**Product**
A robotic surveying total station: a motorised instrument that finds a prism, follows it, and measures two angles and a distance. It comes with a detachable levelling base and a tripod.

**Who needs it and why**
- Survey contractors who run their own fleets and workshops.
- One surveyor should set out a site alone, all day, in any weather.

**Measuring**
- Angles to 1 second of arc, in both faces: the telescope turns right over.
- Distance to a prism from 2 m to 5 km, and to bare surfaces.
- Magnification of 25 or more; focus from 2 m to infinity.
- Both axes turn at 180 degrees per second.
- Screen and touch control from either face.

**Size and handling**
- Instrument with levelling base fits a case space 480 mm high, 280 by 250 mm.
- Whole station at most 19 kg.
- Tripod folds to 1.25 m or less, and sets the telescope's axis anywhere from 1.45 to 1.75 m above flat ground.
- Levels out a tripod head that slopes by 5 degrees.
- The instrument lifts off its base and returns within 0.1 mm.
- The carrying handle takes an upward pull of 150 N. Crews also shoulder the tripod with the instrument on it.
- The base takes the 5/8-11 UNC tripod screw.

**Duty and environment**
- 5 hours on one 14.4 V battery, changed without tools; also runs from an outside supply.
- IP54, from -20 to 50 °C.

**Repairs**
- A fleet workshop changes a broken screen or a worn levelling screw with hand tools, without disturbing the telescope's alignment.

**Volume and cost**
- 300 a year.
- A premium product: accuracy and uptime come before price.

**Maker**
- A small optical instrument maker with its own machine shop.
- Tooling must stay simple, as 300 a year won't repay long-run tools.
- Few fitters can do the final optical adjustment.

# The design

**What the brief asks of the axes**

One second of arc is 0.2 µm at a radius of 40 mm, so play, drag and temperature matter more than strength. The turning part weighs about 8.4 kg, 2.6 kg of it telescope. As a block 200 mm square, 8.4 kg has an inertia of 8.4 × (0.2² + 0.2²) / 12 = 0.056 kg m². The other loads are 150 N on the handle, and the instrument's own 9.7 kg, or 95 N, hanging sideways or upside down from a shouldered tripod.

**Two uprights, and a deck that clears the eyepiece**

The telescope hangs between two uprights 82 mm apart. The eyepiece sweeps a radius of 106 mm, so the deck lies 109 mm below the tilt axis, and the handle's grip 127 mm above it. A single arm would carry the 2.6 kg telescope overhung, its middle about 50 mm from the nearest bearing, and any give there would tip the tilt axis. With two uprights, the left one takes the motor and the right one the encoder.

The battery has three layers of cells and is 59 mm thick. Under the telescope it would raise everything by 59 mm, 14 mm past the height limit, so it goes into the right side cover, behind a door with two latches. The frame's right rim stands 19 mm further out than the left one, to make room for the third layer. Each face gets a 6 inch touchscreen, leaning back 25 degrees.

**Direct drive instead of a worm**

A worm gives torque cheaply. But 0.01 mm of backlash at a radius of 40 mm is 52 seconds of arc, in which the control loop hunts, and at 180 degrees per second a 100:1 worm runs at 3,000 rpm and wears. I use flat ironless motors directly on the axes.

The pan motor is 108 mm across and gives 0.3 N m/A × 2 A = 0.6 N m at peak, 0.25 N m rated. Its seal drags about 30 N mm. That leaves 0.57 / 0.056 = 10 rad/s², so full speed takes 0.3 s. Its back voltage there is about 1 V of the 14.4 V.

The tilt motor, 96 mm across, gives 0.15 N m at peak and 0.08 N m rated, against an estimated drag of 14 N mm. Each millimetre of imbalance costs 2.6 × 9.81 = 26 N mm, a third of the rated torque. So two brass weights balance the telescope.

The pan magnets sit on the fixed spindle and the coils turn with the frame, so the motor's own leads don't cross the pan slip ring.

**Bearings that keep their fit in frost**

Pan runs on a matched back-to-back pair of 7004 bearings with 150 N of preload, more than the 82 N that they carry. An aluminium seat would shrink round a 42 mm bearing by about 42 × 40 K × 12e-6 = 0.02 mm between 20 and -20 °C. So a ground steel sleeve holds the pair, and steel housings hold the 6804 tilt bearings. The spacers of each pan pair are ground to suit it.

**Reading angles past a centring error**

Each axis has an 80 mm glass circle, centred within 0.005 mm. At the read heads' radius of 38 mm that is still 27 seconds for a single head. Opposed heads cancel it, so each axis has four. A liquid tilt sensor hangs on the pan axis, away from the coils.

**One objective for sighting and three lasers**

Objective and focusing lens have a focal length of 306 mm together; a 10 mm eyepiece makes that 30 times. The focus nut travels 12 mm on a 1.5 mm pitch: 8 turns, down to 1.5 m.

The beams leave through a tube in the objective's middle, whose 12 mm collar blinds that spot for the echo. A 3 mm beam returned by a near prism would fall into it. So a second laser spreads by 8 mrad: at 2 m its echo is 1.5 + 2 × 2,000 × 0.008 = 33.5 mm wide, and passes round the tube. The narrow laser serves long range and bare surfaces. An illuminator that floods 1.5 degrees, 2.6 m at 100 m, lights the prism for tracking.

**A levelling base without play**

Three footscrews at 60 mm radius end in hardened 10 mm balls, which stand in radial vees. A spring plate presses each down with about 21 N. A plate stiff enough to carry a shouldered instrument would make the screws heavy to turn, so a rigid stop over each fork takes over once the ball has risen 0.4 mm.

A short bored land of 100 mm centres the instrument with 0.06 mm of play. Three studs only hold it down, drawn by a ring with tapered keyholes.

**Wooden legs**

If the sun warms one 1.5 m leg by 10 K, aluminium grows by 0.35 mm and tips the head by about a minute of arc. Ash grows by about 0.06 mm, so the legs are ash. A wing screw bends two rods in until they pinch the sliding bar. Eased, they leave it 1.2 mm, and the bar's swelling, about 0.95 mm from dry to damp, fits within that.

**Making 300 a year**

Milling the frame from solid would start from a block of about 175 × 196 × 275 mm, 25 kg. It is sand cast in A356 round one core with 4.5 mm walls, and milled on its seats. The handle and the legs' hinges, clamps and shoes are investment cast. Tribrach, telescope body and tripod head are milled from 6061-T6. Shafts and bearing seats are turned from 42CrMo4 and ground. Side covers, telescope covers and display housings are PC-ABS in simple moulds, with 2.5 mm walls, draft and few slides. Sheet-metal pieces and gaskets are laser cut. Optics, motors, read heads, slip rings, screens, computer and battery are bought.

**Wires and water**

The outside supply crosses the pan axis on five ways and returns on five, 5 A against a peak of 4.1 A. The foam gaskets under covers and displays are squeezed from 1.5 to 1 mm, limited by collars. Under the frame's skirt, water meets a labyrinth, a gutter with six drains, then a greased lip. The displays breathe through membrane vents.

**Assembly and service**

The pan cartridge is built on the bench and bolted in from below. The telescope is collimated on its own, then held between the uprights. Its trunnions, with 41 mm flanges, enter through the 44 mm housing bores, so its alignment stays untouched. Boards, displays, covers, handle and tribrach follow.

A screen comes off with two screws from behind and stretch-release tape. For a new footscrew, the three nuts' set screws are eased and the nuts unscrewed with a hook spanner. The lower plate then comes off, and nine M3 screws free its footscrews.

**Check against the brief**

- Angles to 1 second: to be tested. I estimate the image blur at 5.4 seconds across, so pointing by eye is coarser than the circles. The tilt bearings' seats leave up to 0.008 mm of play, which over their 103 mm could tip the axis by 16 seconds. So an error budget must be worked out first, and the fit tightened if it fails.
- Both faces and a screen on each: met; 3 mm clear over the deck.
- Prism from 2 m to 5 km, bare surfaces, finding and following a prism: to be tested.
- Magnification and focus: met, 30 times and 1.5 m.
- 180 degrees per second: met on torque and voltage.
- Case space: met, 435 mm with the footscrews fully raised, 247 mm over the displays, 246 mm over the knobs.
- 19 kg: the budget is 9.7 + 6.5 = 16.2 kg. The pieces add up to about 8 % more, 17.5 kg; to be weighed.
- Tripod: met, 1.14 m folded. With legs at 24.5 degrees the axis stands from 1.31 to 1.97 m high.
- Slope of 5 degrees: met; in the worst direction, along two footscrews 104 mm apart, 10 mm of travel gives 5.5 degrees.
- Return within 0.1 mm: met for the centre, 0.06 mm, if the tolerances of bore and foot add no more than 0.04 mm; the heading must be set anew.
- Handle: met for the handle itself, as 150 N puts 75 N on each M6 screw and less than 10 MPa in the grip; the lock below is to be tested. Lifting the tripod along with the instrument is missed, as the rating doesn't cover it. Crews will do it all the same, and then 17.5 × 9.81 = 172 N hangs on the handle. So before release everything from the handle down to the tripod head must be reckoned and tested for that weight with jolts, and strengthened where it falls short, which may add weight. The model has no such strengthening yet.
- Shouldering: to be tested with jolts.
- Tripod screw: met, the foot plate is tapped 5/8-11 UNC through its 12 mm.
- 5 hours: met in mild weather with the battery's full capacity, 14.4 × 9.6 / 16 = 8.6 h. At -20 °C lithium-ion cells give about 70 %, so 8.6 × 0.7 = 6 h: met by this sum with a new pack, and still to be tested in frost. Worn to 80 %, the pack would miss with 4.8 h, so it must be replaced by 83 %. Two layers of cells, 6.4 Ah, would give 5.8 h in mild weather but only about 4 h at -20 °C, so the pack has three. Battery change without tools and outside supply: met.
- IP54 and temperature: to be tested.
- Screen and footscrew repairs: met by the steps above, with hand tools and the telescope left shut.
- Premium cost: not costed; moulds and casting tools must also be priced against 300 a year.
- Few optical fitters: not shown; their hours per instrument must be worked out.

Some weak spots stay open, as the buyer has yet to be asked about them. Neither axis has a brake, so both swing free without power; if that won't do, each needs a lock. The handle's screws sit in the eyes in its sides, where only an angled key reaches them, as a glued cover closes the way for a straight driver. The latches are welded to the battery door. The pack holds 14.4 × 9.6 = 138 Wh, and above 100 Wh a battery needs the airline's leave to fly. New pan bearings need spacers ground to suit them.

design.py (build123d, millimetres) builds the pieces and their assembly, and ends with product, the parts list, where each made piece names the folder of its shop programs. Its other words: bodies: what moves as one, the first standing still; joins: how the copies of a body hold; joints: a tree, each at 0 in the pose drawn; after: joints that move first; holds_by: the pair that keeps a setting, or hand, or load; lifted: off the floor for this move; stops: copies that meet at the end of a range; couples: gears, screws, belts and cables; cables: drawn only; order: each copy with the way it comes from, and how far; show: about six seconds of the product at work; comes_out: pulls right out; yearly: how many are made in a year; spec: the ratings, loads, sizes and flows of such a product; turn: leaves its place by turning; drives: what moves each axis; tools: tool points with their payload. Part 1 of 5:

FILE: design.py
"""Robotic total station with two direct drives, in its tribrach, on a wooden tripod."""
from functools import cache
from math import atan, cos, degrees, hypot, radians, sin, sqrt, tan
from typing import NamedTuple

from build123d import *


class Holes(NamedTuple):
    """Equal holes in one face. With a pitch they are tapped."""
    face: Plane
    at: list
    d: float
    depth: float
    pitch: float = 0
    through: bool = False
    reamed: bool = False


class Lens(NamedTuple):
    """Cemented glasses from front to back. A radius is positive where the face bulges forward, and 0 where it is flat."""
    glasses: tuple
    radii: tuple
    thicknesses: tuple


def sag(radius, r):
    """How far a lens's face lies behind its vertex, r from the axis."""
    return radius * (1 - sqrt(1 - (r / radius) ** 2)) if radius else 0


def polar(r, angle):
    return (r * cos(radians(angle)), r * sin(radians(angle)))


def circle_of(r, count, start=0):
    return [polar(r, start + 360 * k / count) for k in range(count)]


def pairs(*points):
    return [(side * x, y) for x, y in points for side in (-1, 1)]


def astride(r, angles, half):
    """Two points at each angle, one on either side of its radius."""
    return [(x - side * half * y / r, y + side * half * x / r) for x, y in (polar(r, a) for a in angles) for side in (-1, 1)]


def lean(height, angle):
    return height * tan(radians(angle))


def above(z):
    return Plane.XY.offset(z)


def below(z):
    """A face that looks down; its x runs backwards, its y is the piece's."""
    return Plane((0, 0, z), x_dir=(-1, 0, 0), z_dir=(0, 0, -1))


def right_of(x):
    return Plane.YZ.offset(x)


def left_of(x):
    return Plane((-x, 0, 0), x_dir=(0, -1, 0), z_dir=(-1, 0, 0))


def facing(r, angle, centre=(0, 0)):
    """A face that looks away from an upright axis, r from it; its y is the piece's z."""
    return Plane(Vector(centre) + Vector(polar(r, angle)), x_dir=polar(1, angle + 90), z_dir=polar(1, angle))


# ---- Pose
PAN, TILT = -43, 11
LEG_TURNS = (0, 120, 240)
LEG_SPREADS, WIDEST_SPREAD = (25.3, 24.5, 24.5), 72

# ---- Common sizes
WALL = 2.5  # mouldings
CORNER_R = WALL / 2  # where their walls meet
EDGE_BREAK = 0.3  # on machined edges that a hand meets
CAST_WALL = 4.5
DRAFT = 1.5
GASKET, GASKET_GAP = 1.5, 1.0  # closed-cell EPDM foam, free and squeezed
DOOR_GASKET, DOOR_GAP = 3, 2
CORD, GROOVE_W, GROOVE_DEPTH = 1.5, 2, 1.2  # O-rings, squeezed by a fifth
LEAD_IN, LEAD_ANGLE = 1.2, 30  # at the mouth of each bore that an O-ring enters
PRESS = 0.02  # the holes of pressed pins are reamed so much under size
TRIPOD_THREAD, TRIPOD_PITCH = 15.875, 2.309  # 5/8-11 UNC, the surveying tripod's standard
SMA_THREAD, SMA_PITCH = 6.35, 0.706  # 1/4-36 UNS
SINK_D = 6.72  # ISO 10642 M3

# ---- Tripod head: z = 0 is its top
HEAD_R, HEAD_FLAT, HEAD_T = 79, 58, 16
HEAD_OPENING = 60
HINGE_Y, HINGE_DROP = 49, 16.5
NOTCH_X, NOTCH_Y, NOTCH_TOP = 35, 37, 8
BUSH_FLANGE, KNUCKLE_PLAY = 1, 0.2  # the knuckle's ends are milled, so that it enters its notch between two bushes
KNUCKLE_X, KNUCKLE_R, KNUCKLE_WEB_X = NOTCH_X - BUSH_FLANGE - KNUCKLE_PLAY / 2, 7.5, 33.5
CAP_GAP, CAP_T, CAP_INNER = 1, 17, 48
BUSH_D, BUSH_L, HINGE_PIN_D, HINGE_PIN_L = 12, 15, 8, 35
SEAT_END = 51
YOKE_PIVOT, YOKE_T, YOKE_KEYHOLE, PIVOT_D = 39, 5, 23.2, 7
CENTRE_NECK_D, CENTRE_THREAD, CENTRE_END = 12, (-4, 12), -62
CAP_TAPS = Holes(below(-HEAD_T), circle_of(63, 3, 90), 6, 9, 1)  # between the two bushes that each cap squeezes
CAP_HOLE = Holes(above(-HEAD_T - CAP_GAP), CAP_TAPS.at[:1], 6.6, CAP_T, through=True)
YOKE_TAP = Holes(below(-HEAD_T), [(0, YOKE_PIVOT)], 5, 10, 0.8)

# ---- Leg: the origin is on its hinge, -z runs down the leg, -y is outward
LEG_OFFSET, ROD_X, ROD_D = 9, 40, 22
SOCKET_D = ROD_D + 0.2
HINGE_TOP, HINGE_END, HINGE_R = 30, 89, 13.5
ROD_TOP, ROD_END = 36, 901
# The wing screw bends the rods in until they pinch the bar. Eased, they spring back and leave it 1.2 of play;
# from 9 to 16 % of moisture the quarter-sawn ash swells by 0.95
BAR_X, BAR_T, GROOVE_X, GROOVE_D, PINCHED_X, CLAMP_EASE = 32.5, 18, 39.5, 22.2, 39.4, 2
GUIDE_AT, GUIDE_L, GUIDE_T, GUIDE_ROOF = 480, 22, 25, 4
GUIDE_RIB, GUIDE_RIBS = (1.5, 14), pairs((18, 0))  # under the roof, they keep the bar's square end out of the round corners
GUIDE_LEAN = 3  # of the openings for the rods, where the halves of the mould shut on each other
CLAMP_AT, CLAMP_L, CLAMP_R, CLAMP_BOSS = 865, 40, 15, 68
PAD_BACK, PAD_W, PAD_L, WING_AT = 14, 13, 19.6, 26
LEG_TRAVEL = 730
LOWER_LEG = 1030  # guide cap to point: 1.14 m closed, 1.87 m drawn out
SHOE_L, SHOE_SOCKET, POINT_L = 150, 90, 45
BAR_L = LOWER_LEG - GUIDE_ROOF - POINT_L - SHOE_L + SHOE_SOCKET
PIN_HOLES = [Holes(f(KNUCKLE_X), [(0, 0)], HINGE_PIN_D - 1.5 * PRESS, 20, reamed=True) for f in (right_of, left_of)]
ROD_SCREW_AT = 61
ROD_SCREW_HOLES = [Holes(f(ROD_X + HINGE_R), [(s * LEG_OFFSET, -ROD_SCREW_AT)], 4.5, 4) for f, s in ((right_of, -1), (left_of, 1))]
CLAMP_SCREW_HOLES = Holes(left_of(PINCHED_X + CLAMP_R), [(0, -6), (0, -24)], 3.2, 5)
WING_TAP = Holes(right_of(CLAMP_BOSS), [(0, -WING_AT)], 8, CLAMP_BOSS - PINCHED_X - PAD_BACK - CLAMP_EASE, 1.25, True)
STRAP_EYE = Holes(right_of(ROD_X + 0.5), [(CLAMP_R + 7, -32)], 5, 5, through=True)
GUIDE_HOLE = Holes(Plane.XZ.offset(GUIDE_T / 2 + 0.05), [(0, -14)], 3.2, 4)
SHOE_HOLES = Holes(Plane.XZ.offset(BAR_T / 2 + 4), [(0, -18), (0, -48)], 6.6, 4, through=True)
ROD_PILOT = Holes(right_of(ROD_D / 2), [(0, -ROD_SCREW_AT)], 3, 17)
CLAMP_PILOTS = Holes(right_of(ROD_D / 2), [(0, z - CLAMP_AT) for _, z in CLAMP_SCREW_HOLES.at], 2, 16)
SHOE_AT = LOWER_LEG - POINT_L - SHOE_L
BAR_PILOT = Holes(Plane.XZ.offset(BAR_T / 2), GUIDE_HOLE.at, 2, 13.5)
STOP_PILOT = Holes(facing(BAR_T / 2, 90), [(0, HINGE_END + LEG_TRAVEL + 4 - CLAMP_AT)], 3, 14)  # its screw's head meets the clamp
BAR_HOLES = Holes(Plane.XZ.offset(BAR_T / 2), [(x, z - SHOE_AT) for x, z in SHOE_HOLES.at], 6.5, BAR_T, through=True)
POINT_TAP = Holes(below(-SHOE_L), [(0, 0)], 8, 14, 1.25)
POINT_TOMMY = Holes(right_of(7.5), [(0, -6)], 3, 15, through=True)
TIP_DROP = (GUIDE_AT + LOWER_LEG) * cos(radians(LEG_SPREADS[1])) - LEG_OFFSET * sin(radians(LEG_SPREADS[1]))
HEAD_Z = TIP_DROP + HINGE_DROP + 0.3
GUIDES_AT = [(TIP_DROP + LEG_OFFSET * sin(radians(a))) / cos(radians(a)) - LOWER_LEG for a in LEG_SPREADS]

# ---- Tribrach: from here on z = 0 is its underside
FOOT_R, FOOT_END, FOOT_T, FOOT_SIDE, FOOT_ANGLES = 60, 73, 12, 53, (90, 210, 330)
FOOTSCREWS = [polar(FOOT_R, a) for a in FOOT_ANGLES]
FOOT_PITCH, LEVEL_TRAVEL = 0.75, 5
FOOT_SLIDE, FOOTSCREW_TOP = 1, 54
BALL_R, BALL_Z, FOOT_NECK_D, NECK_R, NECK_TOP, KNOB_SEAT_D = 5, 8.55, 5, 1.5, 17, 10.03
VEE_Z = BALL_Z - BALL_R * sqrt(2)
# Hardened balls stand in hardened vees: 40 N on a flank press with 1550 MPa, and both bear 2200.
VEE_BLOCK, VEE_CORNER, VEE_LOW, VEE_TOP = (17, 15), 3.5, 2, 7
VEE_DRAIN = Holes(above(VEE_TOP), [(0, 0)], 4, VEE_TOP - VEE_LOW, through=True)
FOOT_DRAINS = Holes(below(0), FOOTSCREWS, VEE_DRAIN.d, VEE_LOW, through=True)
RUNNELS, RUNNEL_W, RUNNEL_DEPTH = [(polar(25, a), polar(FOOT_R, a)) for a in FOOT_ANGLES], 5, 0.7  # from the drains to the head's opening
NECK_LOW = BALL_Z + sqrt((BALL_R + NECK_R) ** 2 - (FOOT_NECK_D / 2 + NECK_R) ** 2)
KEEPER_T, KEEPER_SLOT = 0.8, 6.4  # each ball lifts its fork by 0.4, and is pressed into its vee with 21 N
FORK_W, FORK_END = 27, 65
# A rigid stop bridges each fork. The fork meets it when the ball has risen 0.4, at 375 MPa; then the stop carries the instrument, as on a shouldered tripod.
LIFT_STOP_W, LIFT_STOP_T, LIFT_STOP_AT = 50, 4, 48
LIFT_ROOM, LIFT_SLOT = 1.8, 7.4
KNOB_D, KNOB_Z, KNOB_H, KNOB_RIBS = 35, 19, 11, 36
TRIBRACH_R, TRIBRACH_Z, TRIBRACH_TOP, TRIBRACH_EAR, EAR_END = 53, 35, 55, 12, 70
BASE_Z, BASE_FOOT_D = 48, 100
BASE_PLAY, BASE_LAND = 0.06, 3.5  # a bored land, too short to jam, centres the base's foot; the studs only hold it down
NUT_D, NUT_TOP, FOOT_CAP_TOP = 12, FOOTSCREW_TOP - LEVEL_TRAVEL, 64
# Each nut screws into its ear up to the flange, by M12 x 0.75. Above that thread it is slit into four fingers, and a set screw bends one in to set the drag.
NUT_THREAD, FINGER_D, NUT_SLIT, SLIT_DEPTH = (TRIBRACH_Z + 1.5, 41.5), 10.6, 1.5, 7
FOOT_CAP_ROOF = 1
VIAL_AT, VIAL_D, VIAL_H = polar(61, 63), 16, 8
VIAL_SCREWS = circle_of(4.2, 3)  # they draw the level onto an O-ring, and set its bubble
VIAL_SEAT = Holes(above(TRIBRACH_TOP), [VIAL_AT], VIAL_D + 0.6, VIAL_H + GROOVE_DEPTH)
VIAL_HOLES = Holes(below(TRIBRACH_Z), [(-VIAL_AT[0] - x, VIAL_AT[1] + y) for x, y in VIAL_SCREWS], 2.4, TRIBRACH_TOP - TRIBRACH_Z - VIAL_SEAT.depth, through=True)
STUD_R, STUD_D, STUD_NECK = 33, 10, 6
STUDS = circle_of(STUD_R, 3, 90)
LOCK_R, LOCK_T, LOCK_TURN, LEVER_AT, LEVER_SPAN = 41, 2, 20, 152, 30
LOCK_Z = TRIBRACH_Z - LOCK_T
LEVER_NOTCH_R, LEVER_NOTCH_H = 51, 8
LOCK_WASHER = (21, 30, 0.6)  # as fitted
CAM_HALF, CAM_ANGLE, LOCK_SPARE = 3.97, 4, 8  # the keyholes taper onto the studs' cones; the turn to spare draws them 0.32 further
STUD_CONE = ((STUD_D / 2 - 0.04, LOCK_Z - 1), (STUD_NECK / 2, LOCK_Z + 0.96))
STUD_TOMMY = Holes(right_of(STUD_D / 2), [(0, 42)], 2.5, STUD_D, through=True)
RETAINER_PINS = Holes(below(LOCK_Z - 3.6), pairs((14.5, 0)), 3, 3, through=True)  # for a pin spanner
STOP_R, STOP_AT = 24, 270
SOCKET_AT, SOCKET_Z, SOCKET_BOSS_D, SOCKET_FACE, SOCKET_L = -5, 59.5, 21, 48, 20
FOOT_TAP = Holes(above(FOOT_T), [(0, 0)], TRIPOD_THREAD, FOOT_T, TRIPOD_PITCH, True)
KEEPER_TAPS = Holes(above(FOOT_T), circle_of(24, 3, 30), 3, 7, 0.5)
DISC_HOLES = Holes(above(3), KEEPER_TAPS.at, 3.4, 3, through=True)
LIFT_TAPS = Holes(above(FOOT_T), astride(53, FOOT_ANGLES, 20), 3, 7, 0.5)
LIFT_HOLES = Holes(above(LIFT_STOP_T), LIFT_TAPS.at[:2], 3.4, LIFT_STOP_T, through=True)
FOOTSCREW_TAP = Holes(above(FOOTSCREW_TOP), [(0, 0)], 4, 7, 0.7)
KNOB_FLOOR = KNOB_Z + KNOB_H - LEVEL_TRAVEL - 0.5
KNOB_FLUTES = Holes(above(KNOB_Z + KNOB_H), circle_of(KNOB_D / 2 + 0.7, KNOB_RIBS), 2.5, KNOB_H)
NUT_BORES = Holes(above(TRIBRACH_TOP), FOOTSCREWS, 11.3, TRIBRACH_TOP - TRIBRACH_Z, through=True)
NUT_SEATS = Holes(below(TRIBRACH_Z), FOOTSCREWS, NUT_D, 8, FOOT_PITCH)
NUT_TOMMY = [Holes(f(7.5), [(0, TRIBRACH_Z - LEVEL_TRAVEL / 2)], 2, 2) for f in (right_of, left_of)]  # for a hook spanner
FOOT_CAP_SEATS = Holes(above(TRIBRACH_TOP), FOOTSCREWS, NUT_D, 4.5)
NUT_TAPS = [Holes(facing(TRIBRACH_EAR, a + 90, polar(FOOT_R, a)), [(0, NUT_TOP - 2.5)], 4, TRIBRACH_EAR - NUT_BORES.d / 2 + 0.4, 0.7, True) for a in FOOT_ANGLES]
BASE_SEAT = Holes(above(BASE_Z + BASE_LAND), [(0, 0)], BASE_FOOT_D, BASE_LAND)
SEAT_MOUTH = Holes(above(TRIBRACH_TOP), [(0, 0)], BASE_FOOT_D + 0.6, TRIBRACH_TOP - BASE_Z - BASE_LAND)
STUD_BORES = Holes(above(BASE_Z), STUDS, STUD_D + 0.8, BASE_Z - TRIBRACH_Z, through=True)
RETAINER_TAP = Holes(above(BASE_Z), [(0, 0)], 16, BASE_Z - TRIBRACH_Z, 1, True)
STOP_BORE = Holes(above(BASE_Z), [polar(STOP_R, STOP_AT)], 3 - PRESS, BASE_Z - TRIBRACH_Z, through=True, reamed=True)
LEVER_TAPS = Holes(below(TRIBRACH_Z), pairs((5, 58)), 2.5, 7, 0.45, True)
LEVER_SET_TAP = Holes(facing(63, 100), [(0, TRIBRACH_Z + 3.5)], 3, 11.6, 0.5, True)

# ---- Pan axis
BASE_R, BASE_TOP, BASE_FLOOR = 76, 74, 56
SHAFT_D, SHAFT_BORE, SHAFT_END = 20, 8, 11.7
PAN_BEARING = (20, 27, 42, 12)  # 7004: bore, inner ring, outside, width
PAN_NARROW = 0.25  # each bearing of a matched pair is up to so much under its width, ISO 492
PAN_LOW, PAN_TOP = 92, 128
NIP = 0.3  # the outer rings stand so far proud of the hub, within 0.21, and the return plate clamps them; its screws take 0.3 N m
SPACER_L = PAN_TOP - PAN_LOW - 2 * PAN_BEARING[3]  # ground together, longer by what their pair is narrow: it keeps its preload, and the stack its length within 0.01
SPINDLE_FOOT_D, SPINDLE_FOOT_TOP, SPINDLE_NECK_D, SPINDLE_LOW = 44, 75, 26, 53
PLUMMET_D, PLUMMET_L, PLUMMET_FLANGE = 8, 12, (19, 1.5)
HUB_Z, HUB_FLANGE_R, HUB_R, HUB_WEB = 78, 69, 59, 6
HUB_TOP = PAN_LOW + HUB_WEB
# What passes the labyrinth under the skirt drains from a gutter. Behind that, a greased lip presses on the hub with 1.7 N, and drags 30 N mm.
GUTTER_Z, PAN_SEAL_D, PAN_SEAL_Z, PAN_SEAL_W, LIP_T, LIP_H, LIP_PRESS = 73, 109, 71.5, 2, 0.9, 5, 0.5
LIP_ROOT, LIP_L = (PAN_SEAL_D / 2 - 0.05, HUB_Z + LIP_PRESS - LIP_H), LIP_H - LIP_T / sqrt(2)
LIP_END = (LIP_ROOT[0] + LIP_L, LIP_ROOT[1] + LIP_L)
GUTTER_DRAINS = Holes(above(GUTTER_Z), circle_of(65, 6), 3, 4.5, through=True)
SLEEVE_NOSE_D, SLEEVE_D, SLEEVE_FOOT, SLEEVE_HEAD = 47, 49, (76, 3), (62, 7)  # steel, so that the bearings' fit holds from -20 to 50 C
PAN_MOTOR_D, TILT_MOTOR_D, MOTOR_BORE = 108, 96, 62
PAN_IRON, TILT_IRON, COIL_T, PAN_MAGNET_T, TILT_MAGNET_T, COILS, POLES, LAMINATIONS = 3, 2, 5.4, 5, 4, 12, 16, 4
PLATE_SCREWS = circle_of(26.5, 4)
MAGNET_BORE, MAGNET_STEP, STATOR_PEGS, STATOR_PEG_D = MOTOR_BORE + 2, 1, circle_of(40, 2), 3
JACKS = circle_of(27, 3, 15)  # three M4 screws ease a rotor on and off against its magnets' pull
FRAME_Z = 82
STUD_TAPS = Holes(below(BASE_Z), STUDS, 6, BASE_FLOOR - BASE_Z, 1, True)
SPINDLE_TAPS = Holes(below(BASE_FLOOR), circle_of(16.5, 3, 30), 4, 8, 0.7)
BASE_HOLES = Holes(below(BASE_Z), SPINDLE_TAPS.at, 4.5, BASE_FLOOR - BASE_Z, through=True)
BASE_SINKS = Holes(below(BASE_Z), SPINDLE_TAPS.at, 8, 4.5)
SOCKET_SEAT = Holes(facing(BASE_R, SOCKET_AT - 90), [(0, SOCKET_Z)], SOCKET_BOSS_D, BASE_R - SOCKET_FACE)
SOCKET_TAP = Holes(SOCKET_SEAT.face.offset(-SOCKET_SEAT.depth), SOCKET_SEAT.at, 16, 10, 1)
ROTOR_TAPS = Holes(above(SPINDLE_FOOT_TOP), circle_of(17.5, 3, 90), 3, SPINDLE_FOOT_TOP - BASE_FLOOR, 0.5, True)
ROTOR_HOLES = Holes(above(PAN_IRON + MAGNET_STEP), ROTOR_TAPS.at, 3.4, PAN_IRON + MAGNET_STEP, through=True)
PAN_JACKS = Holes(ROTOR_HOLES.face, JACKS, 4, ROTOR_HOLES.depth, 0.7, True)
PLUMMET_TAPS = Holes(below(SPINDLE_LOW), circle_of(7.5, 3, 90), 2, 4.5, 0.4)  # they tilt the plummet on its O-ring, 0.15 on the ground for a degree of the key
PORT_AT, PORT_Z = 240, 69
SPINDLE_PORT = Holes(facing(SPINDLE_FOOT_D / 2, PORT_AT), [(0, PORT_Z)], SHAFT_BORE, SPINDLE_FOOT_D / 2)
HUB_TAPS = Holes(below(FRAME_Z), circle_of(64, 6), 4, 10, 0.7, True)
HUB_HOLES = Holes(below(HUB_Z), HUB_TAPS.at, 4.5, FRAME_Z - HUB_Z, through=True)
HUB_MOTOR_TAPS = Holes(below(PAN_LOW), PLATE_SCREWS, 3, HUB_WEB, 0.5, True)
HUB_SLEEVE_TAPS = Holes(below(PAN_LOW), circle_of(34.5, 4, 45), 3, HUB_WEB, 0.5, True)
SLEEVE_HOLES = Holes(above(HUB_TOP + SLEEVE_FOOT[1]), HUB_SLEEVE_TAPS.at, 3.4, SLEEVE_FOOT[1], through=True)
CARRIER_TAPS = Holes(above(PAN_TOP), PLATE_SCREWS, 3, SLEEVE_HEAD[1], 0.5, True)
MOTOR_LEAD = polar(46, 225)
HUB_PORT = Holes(above(HUB_TOP), [MOTOR_LEAD], 6, HUB_WEB, through=True)

# ---- Encoder and slip ring of both axes: z = 0 is the outer face of the bearing
CARRIER_R, CARRIER_T, CIRCLE_D, CIRCLE_Z, CIRCLE_BORE, HUB_L = 49, 3, 80, 10.5, 30, 15
READ_R, READ_EAR, READ_PIN, READ_AT = 38, 11.5, 6, (45, 135, 225, 315)
PILOT_D, PILOT_H = 46, 2  # centres a head carrier or the tilt return plate on the bearing's seat
BRIDGE_POST, BRIDGE_T, SLIP_Z = 18, 1.5, 20
CAPSULE, RING_PLUG_D, RING_PLUG_Z, RING_SHAFT_D, RING_LEAD_Z, COUPLING_D = (-5, 19), 6, -11, 4, 24.7, 6  # the slip ring lies in the shaft's bore, and its plug passes it
BRIDGE_Z = CARRIER_T + BRIDGE_POST
END_TAPS = Holes(above(SHAFT_END), circle_of(7, 3, 90), 3, 7, 0.5)
END_DOWEL = Holes(END_TAPS.face, [polar(7, 270)], 2 - PRESS, 3.5, reamed=True)
SPINDLE_END_TAPS, SPINDLE_DOWEL = (holes._replace(face=above(PAN_TOP + SHAFT_END)) for holes in (END_TAPS, END_DOWEL))
END_HOLES = Holes(above(HUB_L), END_TAPS.at, 3.4, 3, through=True)
END_PIN = Holes(END_HOLES.face, END_DOWEL.at, 2.1, END_HOLES.depth, through=True)
TILT_JACKS = Holes(END_HOLES.face, JACKS, 4, END_HOLES.depth + MAGNET_STEP, 0.7, True)
CARRIER_BORE = Holes(above(CARRIER_T), [(0, 0)], PILOT_D, CARRIER_T, through=True)
SLIP_TAP = Holes(facing(CIRCLE_BORE / 2, 30), [(0, 17.3)], 3, 5, 0.5, True)
READ_TAPS = Holes(above(CARRIER_T), astride(READ_R, READ_AT, READ_EAR), 2, CARRIER_T, 0.4, True)
READ_PINS = Holes(above(CARRIER_T), astride(READ_R, READ_AT, READ_PIN), 2, CARRIER_T, through=True, reamed=True)  # with the pilot, they put a head within 0.05 of its track
STANDOFF_TAPS = Holes(above(CARRIER_T), circle_of(44.5, 2, 90), 3, CARRIER_T, 0.5, True)

# ---- Frame
AXIS_Z, FRAME_TOP, FRAME_X, FRAME_Y, FRAME_TOP_Y, BULGE_R = 279, 349, 78, 51, 27, 57.5
GAP_X, DECK_Z, SHOULDER_X, SHOULDER_Z = 41, 170, 50, 333
RIM_OUT = 19  # the right rim stands so much further out, for the battery's third layer of cells
SKIRT_Z, SKIRT_BORE_R, RING_TOP = BASE_TOP + 0.5, 72, 92
DESK_X, DESK_Y, DESK_Z, DESK_LEAN, DESK_TOP, DESK_WALL = 70, 79, 119, 25, 40, 6
DESK_WINDOW = (80, 36)
ANTENNA_AT, ANTENNA_Z, ANTENNA_BOSS_D = (68, -38.5), 337, 17
TILT_BEARING, TILT_BALL_D = (20, 23.8, 32, 7), 3.5  # 6804
TILT_SEAT_D, SEAT_RELIEF = TILT_BEARING[2] + 0.006, (0.2, 0.8)  # ground in steel, it keeps 0.004 to 0.008 of play from -20 to 50 C
PAD_X, PAD_R, BEARING_X, HOUSING_D, HOUSING_SEAL = 52, 32, 55, 44, -5.5
SHIM = (26.5, 31.8, 0.7)  # behind the outer rings: a shim locates the left one, a wave spring pushes the right one
TILT_SEAT_END = SEAT_RELIEF[1] - TILT_BEARING[3] - SHIM[2]
SHOULDER_D, LABYRINTH_GAP, LABYRINTH_END, GREASE_GROOVES = 23.4, 0.15, -12, (-9.5, -11)  # a greased gap on the weather side of bearing and spring
HOUSING_BORES = [Holes(f(PAD_X), [(0, AXIS_Z)], HOUSING_D, PAD_X - GAP_X) for f in (right_of, left_of)]
SENSOR_Z, SENSOR_EAR, SENSOR_D, SENSOR_H = 158, 3, 24, 9  # the tilt sensor hangs under the deck, on the pan axis and far from the coils
SENSOR_TAPS = Holes(below(SENSOR_Z), [(0, 19), (0, -19)], 3, 6, 0.5)
POST_X, LUG_X = 54, 68
LEFT_SCREWS = pairs((20, 342), (44, 232), (44, 89))
RIGHT_SCREWS = pairs((20, 342), (44, 232), (37, 93))
COVER_TAPS = [Holes(right_of(FRAME_X + RIM_OUT), RIGHT_SCREWS, 3, 8, 0.5), Holes(left_of(FRAME_X), LEFT_SCREWS, 3, 8, 0.5)]
HOUSING_TAPS = [Holes(f(PAD_X), [(y, AXIS_Z + z) for y, z in PLATE_SCREWS], 3, 6, 0.5) for f in (right_of, left_of)]
HOUSING_HOLES = Holes(Plane.XY, PLATE_SCREWS, 3.4, BEARING_X - PAD_X, through=True)
POST_TAPS = [Holes(f(POST_X), pairs((27, 185), (27, 219)), 3, 7, 0.5) for f in (right_of, left_of)]
LUG_TAPS = Holes(left_of(LUG_X), pairs((40, 122), (40, 202)), 3, 7, 0.5, True)
DESK = Plane((0, -DESK_Y, DESK_Z), x_dir=(1, 0, 0), z_dir=(0, -cos(radians(DESK_LEAN)), sin(radians(DESK_LEAN))))
DESKS = [DESK, Plane(Rot(0, 0, 180) * DESK.location)]
DESK_TAPS = [Holes(desk, pairs((54, -22), (54, 26)), 3, DESK_WALL, 0.5, True) for desk in DESKS]
HANDLE_TAPS = Holes(above(FRAME_TOP), pairs((70, 0)), 6, 10, 1)
HANDLE_DOWELS = Holes(above(FRAME_TOP), pairs((60, 10)), 3 - PRESS, 5, reamed=True)
ANTENNA_TAP = Holes(above(ANTENNA_Z), [ANTENNA_AT], 8, 8, 0.75)
ANTENNA_PORT = Holes(above(ANTENNA_Z), [ANTENNA_AT], 5, 28)

# ---- Side covers: x across, y the height, z outward from the rim
COVER_X = FRAME_X + GASKET_GAP
HUMP = [(70, 40, 30, 18.5), (106, 42, 32, 22), (142, 43, 33, 23.5), (178, 43, 33.5, 24), (214, 43, 33.5, 24),
        (250, 41.5, 32.5, 23.5), (286, 37.5, 29.5, 22.5), (322, 31, 25, 20.5), (358, 23.5, 19.5, 15)]  # height, shoulder, crease, depth
CROWN, FACET, RIM_H, SCREW_FLOOR, PANEL_FOOT_R = 2, 4, 7, 2, 0.8
DOOR_LOW, DOOR_HIGH, DOOR_SEAT, DOOR_PLAY = 87, 213, 13, 0.4
DOOR_RIM = DOOR_SEAT + 0.5  # the gasket holds the door this far out against its latches, so that they can be pressed past their catches
LATCH_AT, LATCH_W, LATCH_FOOT, LATCH_SEAT, CATCH_H, LATCH_RIDGE = 150.5, 23, 38.5, 17.5, 2.5, 0.8
BATTERY, BATTERY_AT, WELL_FLOOR, WELL_DRAFT = (70, 76.5, 59), 140, -41.5, 0.65  # twelve 18650 cells, four by three, in a case with walls of 1.2
SEAL_RIB, DOOR_PEGS, PEG_D, PEG_H = (78, 85), [(0, 94), (0, 197)], 3, 4
CELL_VALLEY, BATTERY_PAD, BATTERY_PADS = 18.5, (8, 16), pairs((24, BATTERY_AT))  # contacts and key lie between two rows of cells
BATTERY_PAD_T, BATTERY_PAD_TOP = 6, 22.55  # foam in the door, squeezed to 4.3
CONTACTS, CONTACTS_AT = (22, 8), BATTERY_AT + CELL_VALLEY
JOGS, JOG_D, JOG_H, JOG_Z, JOG_FLUTES = [(0, 141), (0, 207)], 34, 16, 26.5, 12
KEY_AT, KEY_D, KEY_DISH_D, KEY_DISH = 174, 17, 28, (24.6, 26.1)
SWITCH_H, PLUNGER_D, PLUNGER_TOP, KEY_STROKE = 3.5, 3.5, 7.3, 0.25  # B3FS with projected plunger
RATING_AT, RATING, RATING_Z = 100, (30, 10), 22.5
PANEL_Z, BOARD_T, ENCODER_H = 12, 1.6, 6.5
KEY_SKIRT_R, KEY_SKIRT_H, KEY_SQUEEZE, KEY_WEB = 13, 10.2, 1, (1.6, 2.2)
KEY_VENT_W, KEY_VENT_H = 1.5, 0.8
JOG_TAP = Holes(Plane.XZ.offset(7.5), [(0, 10.5)], 2.5, 6, 0.45, True)
JOG_ACCESS = Holes(Plane.XZ.offset(JOG_D / 2), JOG_TAP.at, 2.8, 4, through=True)
PANEL_PILOTS = Holes(below(PANEL_Z + BOARD_T), pairs((11, 156), (11, 192)), 2.3, 8.5)

# ---- Handle
HANDLE_Z, HANDLE_TOP = FRAME_TOP, 430
HANDLE_FOOT, HANDLE_CROWN = (96, 27, 6), (85, 10, 3)  # half length, half depth, corner facet
GRIP_TOP, GRIP_LOW, GRIP_X, GRIP_END = 423, 406, 64.5, 73.5
EYE_LOW, EYE_HIGH, EYE_Y = 361, 404, (14.5, 8.5)
SKIN = 2
HANDLE_HOLES = Holes(below(HANDLE_Z), HANDLE_TAPS.at, 6.6, EYE_LOW - HANDLE_Z, through=True)
HANDLE_ACCESS = Holes(above(GRIP_LOW + 7), HANDLE_TAPS.at, 6.6, GRIP_LOW + 7 - EYE_HIGH, through=True)  # for a straight driver
HANDLE_PINS = Holes(below(HANDLE_Z), HANDLE_DOWELS.at, 3.1, 4)

# ---- Displays: z = 0 is the back of the housing
DISPLAY, DISPLAY_BACK, DISPLAY_STEP, DISPLAY_T = (168, 104), (132, 74), 9, 24
SCREEN, BEZEL_T, BEZEL_RIM = (133, 75), 1.5, 1.2
SCREEN_CASE, SCREEN_T, SCREEN_RIBS = 5, 5, ((-54, -18, 18, 54), (-22, 22))  # the screen's case stands out so far round it
DISPLAY_PORT = (40, 16)
USB_AT, USB_Z, USB = -6, 15.5, (14, 6)
USB_PLATE, USB_PLATE_AT, USB_PLATE_T, USB_FACE = (29, 8), -6, 0.8, DISPLAY[0] / 2 - 0.8
USB_PILOT = Holes(right_of(USB_FACE - USB_PLATE_T), [(USB_AT - 16, USB_Z)], 1.7, 6.5)
SCREEN_BACK, SCREEN_EAR = DISPLAY_T - BEZEL_T - SCREEN_T, 3
SCREEN_HOLES = Holes(below(DISPLAY_STEP), pairs((75, -43)), 2.4, SCREEN_BACK - DISPLAY_STEP, through=True)
VENT_HOLE = Holes(above(DISPLAY_STEP + WALL), [(0, 42)], 2.5, WALL, through=True)  # the housing breathes through a membrane here, and not past its seals

# ---- Telescope: the origin is where the axes cross, the objective looks along -y
SCOPE_X, SCOPE_Z, FRONT, REAR, FRONT_X, REAR_X, WAIST = 38, 33, 77, 64, 33.5, 34.5, 35
HOOD_Z, HOOD_FLANGE, HOOD_TOP, HOOD_ARCH = SCOPE_Z + GASKET_GAP, 3.5, 80, 400
WINDOW, WINDOW_Z, WINDOW_SEAT, WINDOW_MOUTH = (45, 24), 53, 1.5, (48.5, 29.5)
HOOD_LEAN = 3
WINDOW_FACE = Plane((0, 0.8 - FRONT + lean(WINDOW_Z - HOOD_Z, HOOD_LEAN), WINDOW_Z), x_dir=(1, 0, 0), z_dir=(0, -1, lean(1, HOOD_LEAN)))
# The objective is a crown lens and, behind an air gap, a doublet with low-dispersion glass: focal length 107, back focus 93.
# With splitter, focus lens and prism it leaves a blur 5.4 seconds of arc across (rms, blue to red) from infinity to 3 m
FRONT_LENS = Lens(("N-PSK53A",), (86.2, 0), (5.5,))
DOUBLET = Lens(("N-KZFS8", "N-PK52A"), (69.5, 38.2, 183), (2.5, 10))
FOCUS_LENS = Lens(("N-SF6", "N-LAF2"), (-197, -29, 37.5), (2.8, 1.2))
BEZEL_D, BEZEL_H, CELL_D, CELL_L, APERTURE, LENS_D = 64, 6, 54, 20.5, 45, 47
LENS_VERTEX, AIR_GAP, LENS_BORE, LENS_CLEAR = 1, 0.5, 10.5, APERTURE - 0.2
LENS_FRONT, LENS_BACK = LENS_VERTEX - sag(FRONT_LENS.radii[0], LENS_CLEAR / 2), LENS_VERTEX - sum(FRONT_LENS.thicknesses)
DOUBLET_VERTEX = LENS_BACK - AIR_GAP
DOUBLET_FRONT = DOUBLET_VERTEX - sag(DOUBLET.radii[0], LENS_CLEAR / 2)
DOUBLET_BACK = DOUBLET_VERTEX - sum(DOUBLET.thicknesses) - sag(DOUBLET.radii[-1], LENS_CLEAR / 2)
# Infinity is set on the collimator by the shim behind the bezel, which is chosen up to 1.5 thinner or thicker, in steps of 0.5
FOCUS_SHIM, SHIM_RANGE = 2, 1.5
BEZEL_GROOVE = (FOCUS_SHIM, 3.1)
LENS_THREAD, LENS_PITCH, LENS_THREAD_END, CELL_SEAL = 50, 0.75, -0.7, -4.5
CELL_THREAD, CELL_PILOT, CELL_THREAD_END, CELL_TAIL_D, RELIEF = 52, 6.6, 13.5, 49.6, 1.5
BEAM_TUBE_D, BEAM_WINDOW_D = 12, 8  # the beams leave through the bored objective, by a flat window, and so keep their own spread
BEAM_BORE, BEAM_WINDOW_T, BEAM_WINDOW_AT = 6, 1.5, 0
TUBE_L = 164.5  # objective to reticle
RETICLE_AT = TUBE_L - FRONT - 1 - REAR
POCKET_X, BARREL_Z, BENCH_Z, POCKET_FRONT, BENCH_FRONT, POCKET_REAR = 28, 26, 18, -60, -28, 54
# The splitter has two crossed coatings: one turns the distance echo down to the meter, the other the centring light up to its camera.
PRISM, PRISM_AT, PRISM_PLAY, RECEIVER_D = 25, -9, 0.05, 16
LASER_AT, LASER_D, LASER_L, MIRROR = -44, 10, 24, 5
STEM_D, STEM_BORE, POST_FLANGE, POST_HEAD_D, POST_END = 8, 4, (29, 3), 18, -62  # of the mirror post
# A small cube in the post joins two wide beams to the laser's narrow one. The illuminator floods 1.5 degrees, 2.6 m at 100 m, for centring and tracking.
# The prism laser measures to prisms nearer than 50 m: from 1.5 m its echo is 25 wide, and the objective's blind centre 12.
COMBINER, COMBINER_Z, COMBINER_ROOM, SIDE_LASER, SIDE_LASER_R, ILLUMINATOR_AT, PRISM_LASER_AT = 5, -34, 7.2, (6, 14), 4, 135, 315
FOCUS_TUBE_D, FOCUS_BORE, FOCUS_SPIGOT, FOCUS_PIN, FOCUS_TRAVEL = 24, 18, 56, 13.3, 6  # from the rear face
FOCUS_THREAD, FOCUS_PITCH, FOCUS_RING_D = 32, 1.5, 48
FOCUS_SLOT, COVER_THREAD, EYEPIECE_THREAD, FINE_PITCH = 2.06, 22, 14, 0.75
RING_THREAD, RING_END, COVER_AT, BORE_END, TUBE_END = (4.8, 22), 24, 29, 30, 35
# The splitter moves the objective's focus 8.5 back, and the erecting prism folds away 12.4.
# So infinity lies 1.5 behind the front stop and 1.5 m another 10 back; the focal length is 306, the power 30.
FOCUS_LENS_AT, FOCUS_LENS_D, SLIDE_BORE = -49, 15, 14
FOCUS_LENS_SEAT = FOCUS_LENS_AT + sum(FOCUS_LENS.thicknesses) + sag(FOCUS_LENS.radii[-1], SLIDE_BORE / 2)
SLIDE_FLAT = 8.1  # two plungers press the slide onto the edges of this flat, so that it has no play
RETICLE_D, RETICLE_T, RETICLE_CONE, RETICLE_SLOPE = 13, 1.5, (7.6, 24.5), 0.2
SIGHT_L, SIGHT_D, SIGHT_SCREWS = 44, 9, pairs((9, 0))
SIGHT_Z = HOOD_TOP + 0.5
SIGHT_PILOTS = Holes(above(SIGHT_Z), SIGHT_SCREWS, 1.7, 5.5)
FRONT_FACE = Plane.XZ.offset(FRONT)
REAR_FACE = Plane((0, REAR, 0), x_dir=(-1, 0, 0), z_dir=(0, 1, 0))
CELL_SEAT = Holes(FRONT_FACE, [(0, 0)], CELL_D, CELL_PILOT + SHIM_RANGE + 0.2)
CELL_TAP = Holes(FRONT_FACE.offset(-CELL_SEAT.depth), [(0, 0)], CELL_THREAD, CELL_THREAD_END - CELL_PILOT - RELIEF, LENS_PITCH, True)
CELL_RELIEF = Holes(CELL_TAP.face.offset(-CELL_TAP.depth), [(0, 0)], CELL_THREAD + 0.4, RELIEF)
BARREL = [Holes(FRONT_FACE, [(0, 0)], d, depth) for d, depth in ((CELL_TAIL_D + 0.4, CELL_L + SHIM_RANGE + 0.5), (43, 24.5), (41, 26.5), (39, 46), (29, 57))]  # its steps catch stray light
TUBE_SEAT = Holes(REAR_FACE, [(0, 0)], FOCUS_TUBE_D, REAR - PRISM_AT - PRISM / 2, through=True)
HOOD_SCREWS = pairs((28, -71.5), (29, 58.5))
HOOD_TAPS = [Holes(f, HOOD_SCREWS, 2.5, 7, 0.45) for f in (above(SCOPE_Z), below(-SCOPE_Z))]
BRACKET_TAPS = Holes(above(BARREL_Z), pairs((20, -42)), 3, 6, 0.5)
CAMERA_TAPS = Holes(above(BENCH_Z), pairs((12.5, 12)), 3, 6, 0.5)
BOARD_TAPS = Holes(above(BENCH_Z), pairs((12.5, 21), (12.5, 34)), 3, 7, 0.5)
METER_TAPS = Holes(below(-BENCH_Z), pairs((12.5, 32)), 3, 6, 0.5)
LASER_BORE = Holes(below(-BARREL_Z), [(0, LASER_AT)], STEM_D, 7.5, through=True, reamed=True)
MIRROR_HOLES = Holes(below(-BARREL_Z - POST_FLANGE[1]), pairs((11.8, 0)), 2.9, POST_FLANGE[1], through=True)
MIRROR_PIN = Holes(MIRROR_HOLES.face, [(0, 11.8)], 2.02, POST_FLANGE[1], through=True, reamed=True)
MIRROR_TAPS = Holes(LASER_BORE.face, [(x, LASER_AT) for x, _ in MIRROR_HOLES.at], 2.5, 6.5, 0.45)
MIRROR_DOWEL = Holes(LASER_BORE.face, [(0, LASER_AT + y) for _, y in MIRROR_PIN.at], 2 - PRESS, 3, reamed=True)
# Two rings of three screws aim the laser at the cross hairs, 0.07 mrad for a degree of the key
LASER_TAPS = [Holes(facing(POST_HEAD_D / 2, a), [(0, POST_END + 3), (0, POST_END + 18)], 2, 3.7, 0.4, True) for a in (30, 150, 270)]
SIDE_PORTS = [Holes(facing(POST_HEAD_D / 2, a), [(0, COMBINER_Z)], SIDE_LASER[0] + 0.2, POST_HEAD_D / 2, through=True) for a in (ILLUMINATOR_AT, PRISM_LASER_AT)]
PLUNGER_TAPS = Holes(above(BENCH_Z), [(0, 27), (0, 48)], 4, BENCH_Z - FOCUS_TUBE_D / 2 + 0.3, 0.7, True)
PLUNGER_HOLES = Holes(facing(FOCUS_TUBE_D / 2, 90), [(0, y - REAR) for _, y in PLUNGER_TAPS.at], 4.5, 3.5, through=True)
RETICLE_TAPS = [Holes(facing(FOCUS_TUBE_D / 2, a), [(0, RETICLE_CONE[1] + 2)], 2, 3.2, 0.4, True) for a in (0, 90, 180, 270)]  # collimation
METER_PORT = Holes(below(-BENCH_Z), [(0, PRISM_AT)], RECEIVER_D, BENCH_Z - PRISM / 2, through=True)
TRUNNION_TAPS = [Holes(f(SCOPE_X), circle_of(16, 4, 45), 3, 6.8, 0.5) for f in (right_of, left_of)]
TRUNNION_DOWELS = [Holes(f(SCOPE_X), [(16, 0)], 3 - PRESS, 5, reamed=True) for f in (right_of, left_of)]
TRUNNION_SEATS = [Holes(f(SCOPE_X), [(0, 0)], SHAFT_D, 6.5) for f in (right_of, left_of)]
TRUNNION_PORTS = [Holes(f(SCOPE_X), [(0, 0)], SHAFT_BORE, SCOPE_X - POCKET_X, through=True) for f in (right_of, left_of)]
FLANGE_Z, FLANGE_T = SCOPE_X - BEARING_X, 4
TRUNNION_SEAL = FLANGE_Z - 3
FLANGE_HOLES = Holes(above(FLANGE_Z + FLANGE_T), TRUNNION_TAPS[0].at, 3.4, FLANGE_T, through=True)
FLANGE_DOWEL = Holes(FLANGE_HOLES.face, TRUNNION_DOWELS[0].at, 3.1, FLANGE_T, through=True)
TUBE_TAPS = Holes(REAR_FACE, circle_of(22, 3, 90), 3, 6, 0.5)
TUBE_HOLES = Holes(above(3), TUBE_TAPS.at, 3.4, 3, through=True)
NUT_PIN = Holes(right_of(FOCUS_THREAD / 2), [(0, FOCUS_PIN)], 2 - PRESS, 4.2, through=True, reamed=True)
SLIDE_PIN = Holes(right_of(FOCUS_BORE / 2), [(0, FOCUS_PIN)], 2 - PRESS, 2.2, through=True, reamed=True)
BRACKET_T, BRACKET_W, BRACKET_Y, BRACKET_REAR, BRACKET_TOP = 1.5, 50, -56, -36, 66
WEIGHT, WEIGHT_Y, TRIM, TRIM_Y = (BRACKET_W, 15, 8), -43.5, (45, 15, 15), 45.5  # the two bring the telescope's centre of mass onto the tilt axis
WEIGHT_HOLES = Holes(above(WEIGHT[2]), BRACKET_TAPS.at, 3.4, WEIGHT[2], through=True)
TRIM_TAPS = Holes(above(BENCH_Z), pairs((18, TRIM_Y)), 3, 9, 0.5)
TRIM_HOLES = Holes(above(TRIM[2]), TRIM_TAPS.at, 3.4, TRIM[2], through=True)
TRIM_ACCESS = Holes(TRIM_HOLES.face, PLUNGER_TAPS.at[1:], 5, TRIM[2], through=True)
SENSORS = {"emitter": (-13, 53, 12), "receiver": (12.5, 53, 14), "camera": (-1, 58, 8), "light": (-1, 47.5, 6)}  # x, z, d

# ---- Boards: size, middle, and where their plugs stand
DRIVE_BOARD, DRIVE_AT = (89, 92), 162
DRIVE_PLUGS = {"link": (22, 123), "sense": (30, 131), "pan motor": (4, 123), "pan heads": (-10, 123), "tilt sensor": (-24, 123), "tilt motor": (-22, 201), "computer": (0, 201), "panel": (22, 201)}
POST_BOARD, POST_AT = (64, 42), 202
POWER_PLUGS = {"link": (-27, 202), "sense": (-13, 186.5), "battery": (27, 203), "pan ring": (11.5, 186), "tilt ring": (8, 218), "tilt heads": (-10, 218)}
PANEL_BOARD, PANEL_PLUG = (31, 90), (0, KEY_AT)
STANDOFF_L = 25
SCOPE_BOARD, SCOPE_BOARD_AT, SCOPE_BOARD_Z = (52, 48), 14, BENCH_Z + STANDOFF_L
SCOPE_PLUGS = {"emitter": (-18, -5), "light": (-6, -5), "camera": (6, -5), "receiver": (18, -5), "meter": (-21.5, 24), "centring": (-21.5, 10), "ring": (21.5, 10)}
PLUG_H = 4
COMPUTER_PLUGS, COMPUTER_PLUG_Z = {"front screen": (16, 9), "antenna": (8, 3), "drive board": (0, 9), "rear screen": (-16, 9)}, 215  # place and width; they stand clear above the drive board
LINK_WIRES = "VM VM GND GND BUS_A BUS_B USB_P USB_N TXD RXD PLUMMET ON"
SENSE_WIRES = "GND TILT_A TILT_B GND NTC BAT_SENSE EXT_SENSE GND"  # no other plug of its series has eight ways
PANEL_WIRES = "+3V3 JOG1_A JOG1_B KEY JOG2_A JOG2_B GND"


# ---- Features that many pieces share
def outline(points, plane=Plane.XY, radius=0):
    """A polygon; a point's third number, or else radius, rounds that corner."""
    flat = [p[:2] for p in points]
    if sum(a[0] * b[1] - a[1] * b[0] for a, b in zip(flat, flat[1:] + flat[:1])) < 0:
        flat.reverse()
    with BuildSketch() as sketch:
        Polygon(*flat, align=None)
        for x, y, *own in points:
            if r := own[0] if own else radius:
                fillet(sketch.vertices().sort_by_distance((x, y, 0))[0], r)
    return plane * sketch.sketch


def both_sides(points):
    """The whole of an outline whose right half is given from the bottom up."""
    return [*points, *((-x, *rest) for x, *rest in reversed(points) if x)]


def pad(size, radius, plane=Plane.XY, at=((0, 0),)):
    with BuildSketch(plane) as sketch:
        with Locations(*at):
            RectangleRounded(*size, radius) if radius else Rectangle(*size)
    return sketch.sketch


def discs(d, plane=Plane.XY, at=((0, 0),)):
    with BuildSketch(plane) as sketch:
        with Locations(*at):
            Circle(d / 2)
    return sketch.sketch


def slot(start, end, width, plane=Plane.XY):
    with BuildSketch(plane) as sketch:
        SlotCenterPoint(((start[0] + end[0]) / 2, (start[1] + end[1]) / 2), end, width)
    return sketch.sketch


def hexagon(across_flats, plane=Plane.XY):
    return outline(circle_of(across_flats / sqrt(3), 6), plane)


def grown(size, by):
    return (size[0] + 2 * by, size[1] + 2 * by)


def turn(*profile, mode=Mode.ADD):
    """Revolves a profile of (radius, z) about the z axis."""
    revolve(outline(profile, Plane.XZ), Axis.Z, mode=mode)


def tube(bore, d, low, high):
    turn((bore / 2, low), (d / 2, low), (d / 2, high), (bore / 2, high))


def seal_groove(r, bore, z):
    """The corners, from below, of an O-ring's groove in a spigot of radius r that goes into this bore."""
    root, low, high = bore / 2 - GROOVE_DEPTH, z - GROOVE_W / 2, z + GROOVE_W / 2
    return (r, low), (root, low), (root, high), (r, high)


def drill(*groups):
    """Threads are plain, at their major diameter; the drill of a blind one goes three pitches deeper."""
    cuts = []
    for holes in groups:
        steps = [(holes.d, holes.depth)]
        if holes.pitch and not holes.through:
            steps.append((holes.d - holes.pitch, holes.depth + 3 * holes.pitch))
        elif holes.reamed and not holes.through:
            steps.append((holes.d - 0.08, holes.depth + 1))
        cuts += [extrude(discs(d, holes.face, holes.at), -depth, mode=Mode.PRIVATE) for d, depth in steps]
    add(cuts, mode=Mode.SUBTRACT)


def countersink(holes):
    with Locations(holes.face):
        with Locations(*holes.at):
            CounterSinkHole(holes.d / 2, SINK_D / 2, holes.depth, 90)

def lead_in(*bores):
    for bore in bores:
        with Locations(bore.face):
            with Locations(*bore.at):
                Cone(bore.d / 2, bore.d / 2 + lean(LEAD_IN, LEAD_ANGLE), LEAD_IN, align=(Align.CENTER, Align.CENTER, Align.MAX), mode=Mode.SUBTRACT)


def break_rims(piece, *corners):
    """Chamfers the turned edges that run through these (radius, z)."""
    rims = piece.edges().filter_by(GeomType.CIRCLE)
    chamfer([rims.sort_by_distance((r, 0, z))[0] for r, z in corners], EDGE_BREAK)


def sharp_edges(body, hollow=False):
    """The ridges of a body, or its hollow creases."""
    normals = {}
    for face in body.faces():
        for edge in face.edges():
            normals.setdefault(edge, []).append(face.normal_at(edge @ 0.5))
    return [edge for edge, sides in normals.items() if sides[0].cross(sides[-1]).dot(edge % 0.5) * (-1 if hollow else 1) > 0.25]


def round_corners(room, mouth=0.0):
    """Rounds the room inside a moulding wherever two walls meet above its mouth."""
    fillet([edge for edge in sharp_edges(room) if (edge @ 0.5).Z > mouth + 0.1], CORNER_R)


# ---- Tripod
def head_outline(plane):
    with BuildSketch(plane) as sketch:
        Circle(HEAD_R)
        RegularPolygon(HEAD_FLAT, 3, major_radius=False, rotation=90, mode=Mode.INTERSECT)
        fillet(sketch.vertices(), 4)
    return sketch.sketch


@cache
def hinge_seats():
    """The round seats of the hinge bushes, half in the head and half in its caps."""
    r = BUSH_D / 2
    with BuildPart() as seats:
        with PolarLocations(HINGE_Y, 3, -90):
            with Locations((0, 0, -HINGE_DROP)):
                Cylinder(r, 2 * SEAT_END, rotation=(90, 0, 0))
                with Locations((0, SEAT_END, 0), (0, -SEAT_END, 0)):
                    Sphere(r, rotation=(90, 0, 0))
    return seats.part


def make_tripod_head():
    with BuildPart() as head:
        extrude(head_outline(Plane.XY), -HEAD_T)
        extrude(discs(HEAD_OPENING), -HEAD_T, mode=Mode.SUBTRACT)
        chamfer(head.edges().filter_by(Plane.XY), EDGE_BREAK)
        for angle in LEG_TURNS:
            notch = pad((2 * NOTCH_X, 40), 4.5, above(-HEAD_T).rotated((0, 0, angle)), [(0, -NOTCH_Y - 20)])
            extrude(notch, HEAD_T - NOTCH_TOP, mode=Mode.SUBTRACT)
        add(hinge_seats(), mode=Mode.SUBTRACT)
        drill(CAP_TAPS, YOKE_TAP)
    return head.part


def make_hinge_cap():
    apex = NOTCH_X / sin(radians(60))
    corner = both_sides([((CAP_INNER - apex) * tan(radians(60)), CAP_INNER), ((90 - apex) * tan(radians(60)), 90)])
    with BuildPart() as cap:
        extrude(head_outline(CAP_HOLE.face), -CAP_T)
        extrude(outline(corner), -50, mode=Mode.INTERSECT)
        add(hinge_seats(), mode=Mode.SUBTRACT)
        drill(CAP_HOLE)
    return cap.part


def make_hinge_bush():
    bore, r = HINGE_PIN_D / 2 + 0.025, BUSH_D / 2
    with BuildPart() as bush:
        turn((bore, 0), (7.5, 0), (7.5, BUSH_FLANGE), (r, BUSH_FLANGE), (r, BUSH_L - 0.5), (r - 0.5, BUSH_L), (bore, BUSH_L))
    return bush.part


def make_yoke():
    """It swings on a shoulder screw. Its keyhole lies under the head's rim, so the centre screw can't drop out."""
    with BuildPart() as yoke:
        extrude(outline(both_sides([(17, -37, 10), (17, 30, 10), (7, YOKE_PIVOT + 7.5, 5)])), YOKE_T)
        extrude(slot((0, -18), (0, YOKE_KEYHOLE), CENTRE_NECK_D + 0.5), YOKE_T, mode=Mode.SUBTRACT)
        extrude(discs(16.5, at=[(0, YOKE_KEYHOLE)]), YOKE_T, mode=Mode.SUBTRACT)
        extrude(discs(PIVOT_D + 0.3, at=YOKE_TAP.at), YOKE_T, mode=Mode.SUBTRACT)
    return yoke.part


def make_centre_screw():
    r, neck, collar, (low, tip) = TRIPOD_THREAD / 2, CENTRE_NECK_D / 2, -HEAD_T - YOKE_T, CENTRE_THREAD
    with BuildPart() as screw:  # hollow, for the laser plummet
        turn((9, CENTRE_END), (14, CENTRE_END), (15, CENTRE_END + 1), (15, collar - 1), (14, collar), (neck, collar), (neck, low), (r, low), (r, tip - 1.5), (r - 1.5, tip),
             (4, tip), (4, collar - 4), (9, collar - 4))
    return screw.part


@cache
def hinge_room():
    """The rods' sockets and the hollow between them."""
    front, back = -LEG_OFFSET - HINGE_R, -LEG_OFFSET + HINGE_R
    hollow = [(front + 4.5, -HINGE_END), (back - 3, -HINGE_END), (back - 3, -10, 2), (-8, -10, 2), (front + 4.5, -HINGE_TOP, 4)]
    with BuildPart() as room:
        extrude(discs(SOCKET_D, above(-HINGE_END), pairs((ROD_X, -LEG_OFFSET))), HINGE_END - ROD_TOP)
        extrude(outline(hollow, Plane.YZ), 25.5, both=True)
        fillet([e for e in room.edges(Select.LAST) if abs((e @ 0.5).X) > 25 and (e @ 0.5).Z > 1 - HINGE_END], 1.5)
    return room.part


@cache
def leg_hinge_casting(stock=0.0):
    front, back = -LEG_OFFSET - HINGE_R, -LEG_OFFSET + HINGE_R
    with BuildPart() as hinge:
        extrude(slot(*pairs((ROD_X, -LEG_OFFSET)), 2 * HINGE_R, above(-HINGE_END)), HINGE_END - HINGE_TOP)
        shoulders = both_sides([(ROD_X + HINGE_R + 1, -HINGE_END), (ROD_X + HINGE_R + 1, -HINGE_TOP - 5), (ROD_X + 8.5, 1 - HINGE_TOP)])
        extrude(outline(shoulders, Plane.XZ), 30, both=True, mode=Mode.INTERSECT)
        extrude(outline([polar(KNUCKLE_R - 0.3, 150), (front, -HINGE_TOP), (back, -HINGE_TOP), (back, 0)], Plane.YZ), KNUCKLE_WEB_X, both=True)
        extrude(discs(2 * KNUCKLE_R, Plane.YZ), KNUCKLE_X + stock, both=True)
        split(bisect_by=above(KNUCKLE_R - 0.9), keep=Keep.BOTTOM)  # a flat for the gate
        add(hinge_room(), mode=Mode.SUBTRACT)
        strap_seat = Plane.XZ.offset(-front)
        extrude(pad((44, 11), 2, strap_seat, [(0, -HINGE_END + 7)]), 2)
        extrude(pad((32, 12), 0, strap_seat, [(0, -HINGE_END + 4.5)]), 2, mode=Mode.SUBTRACT)
    return hinge.part


def drilled(blank, *groups):
    with BuildPart() as piece:
        add(blank)
        drill(*groups)
    return piece.part


def make_leg_hinge():
    return drilled(leg_hinge_casting(), *PIN_HOLES, *ROD_SCREW_HOLES)
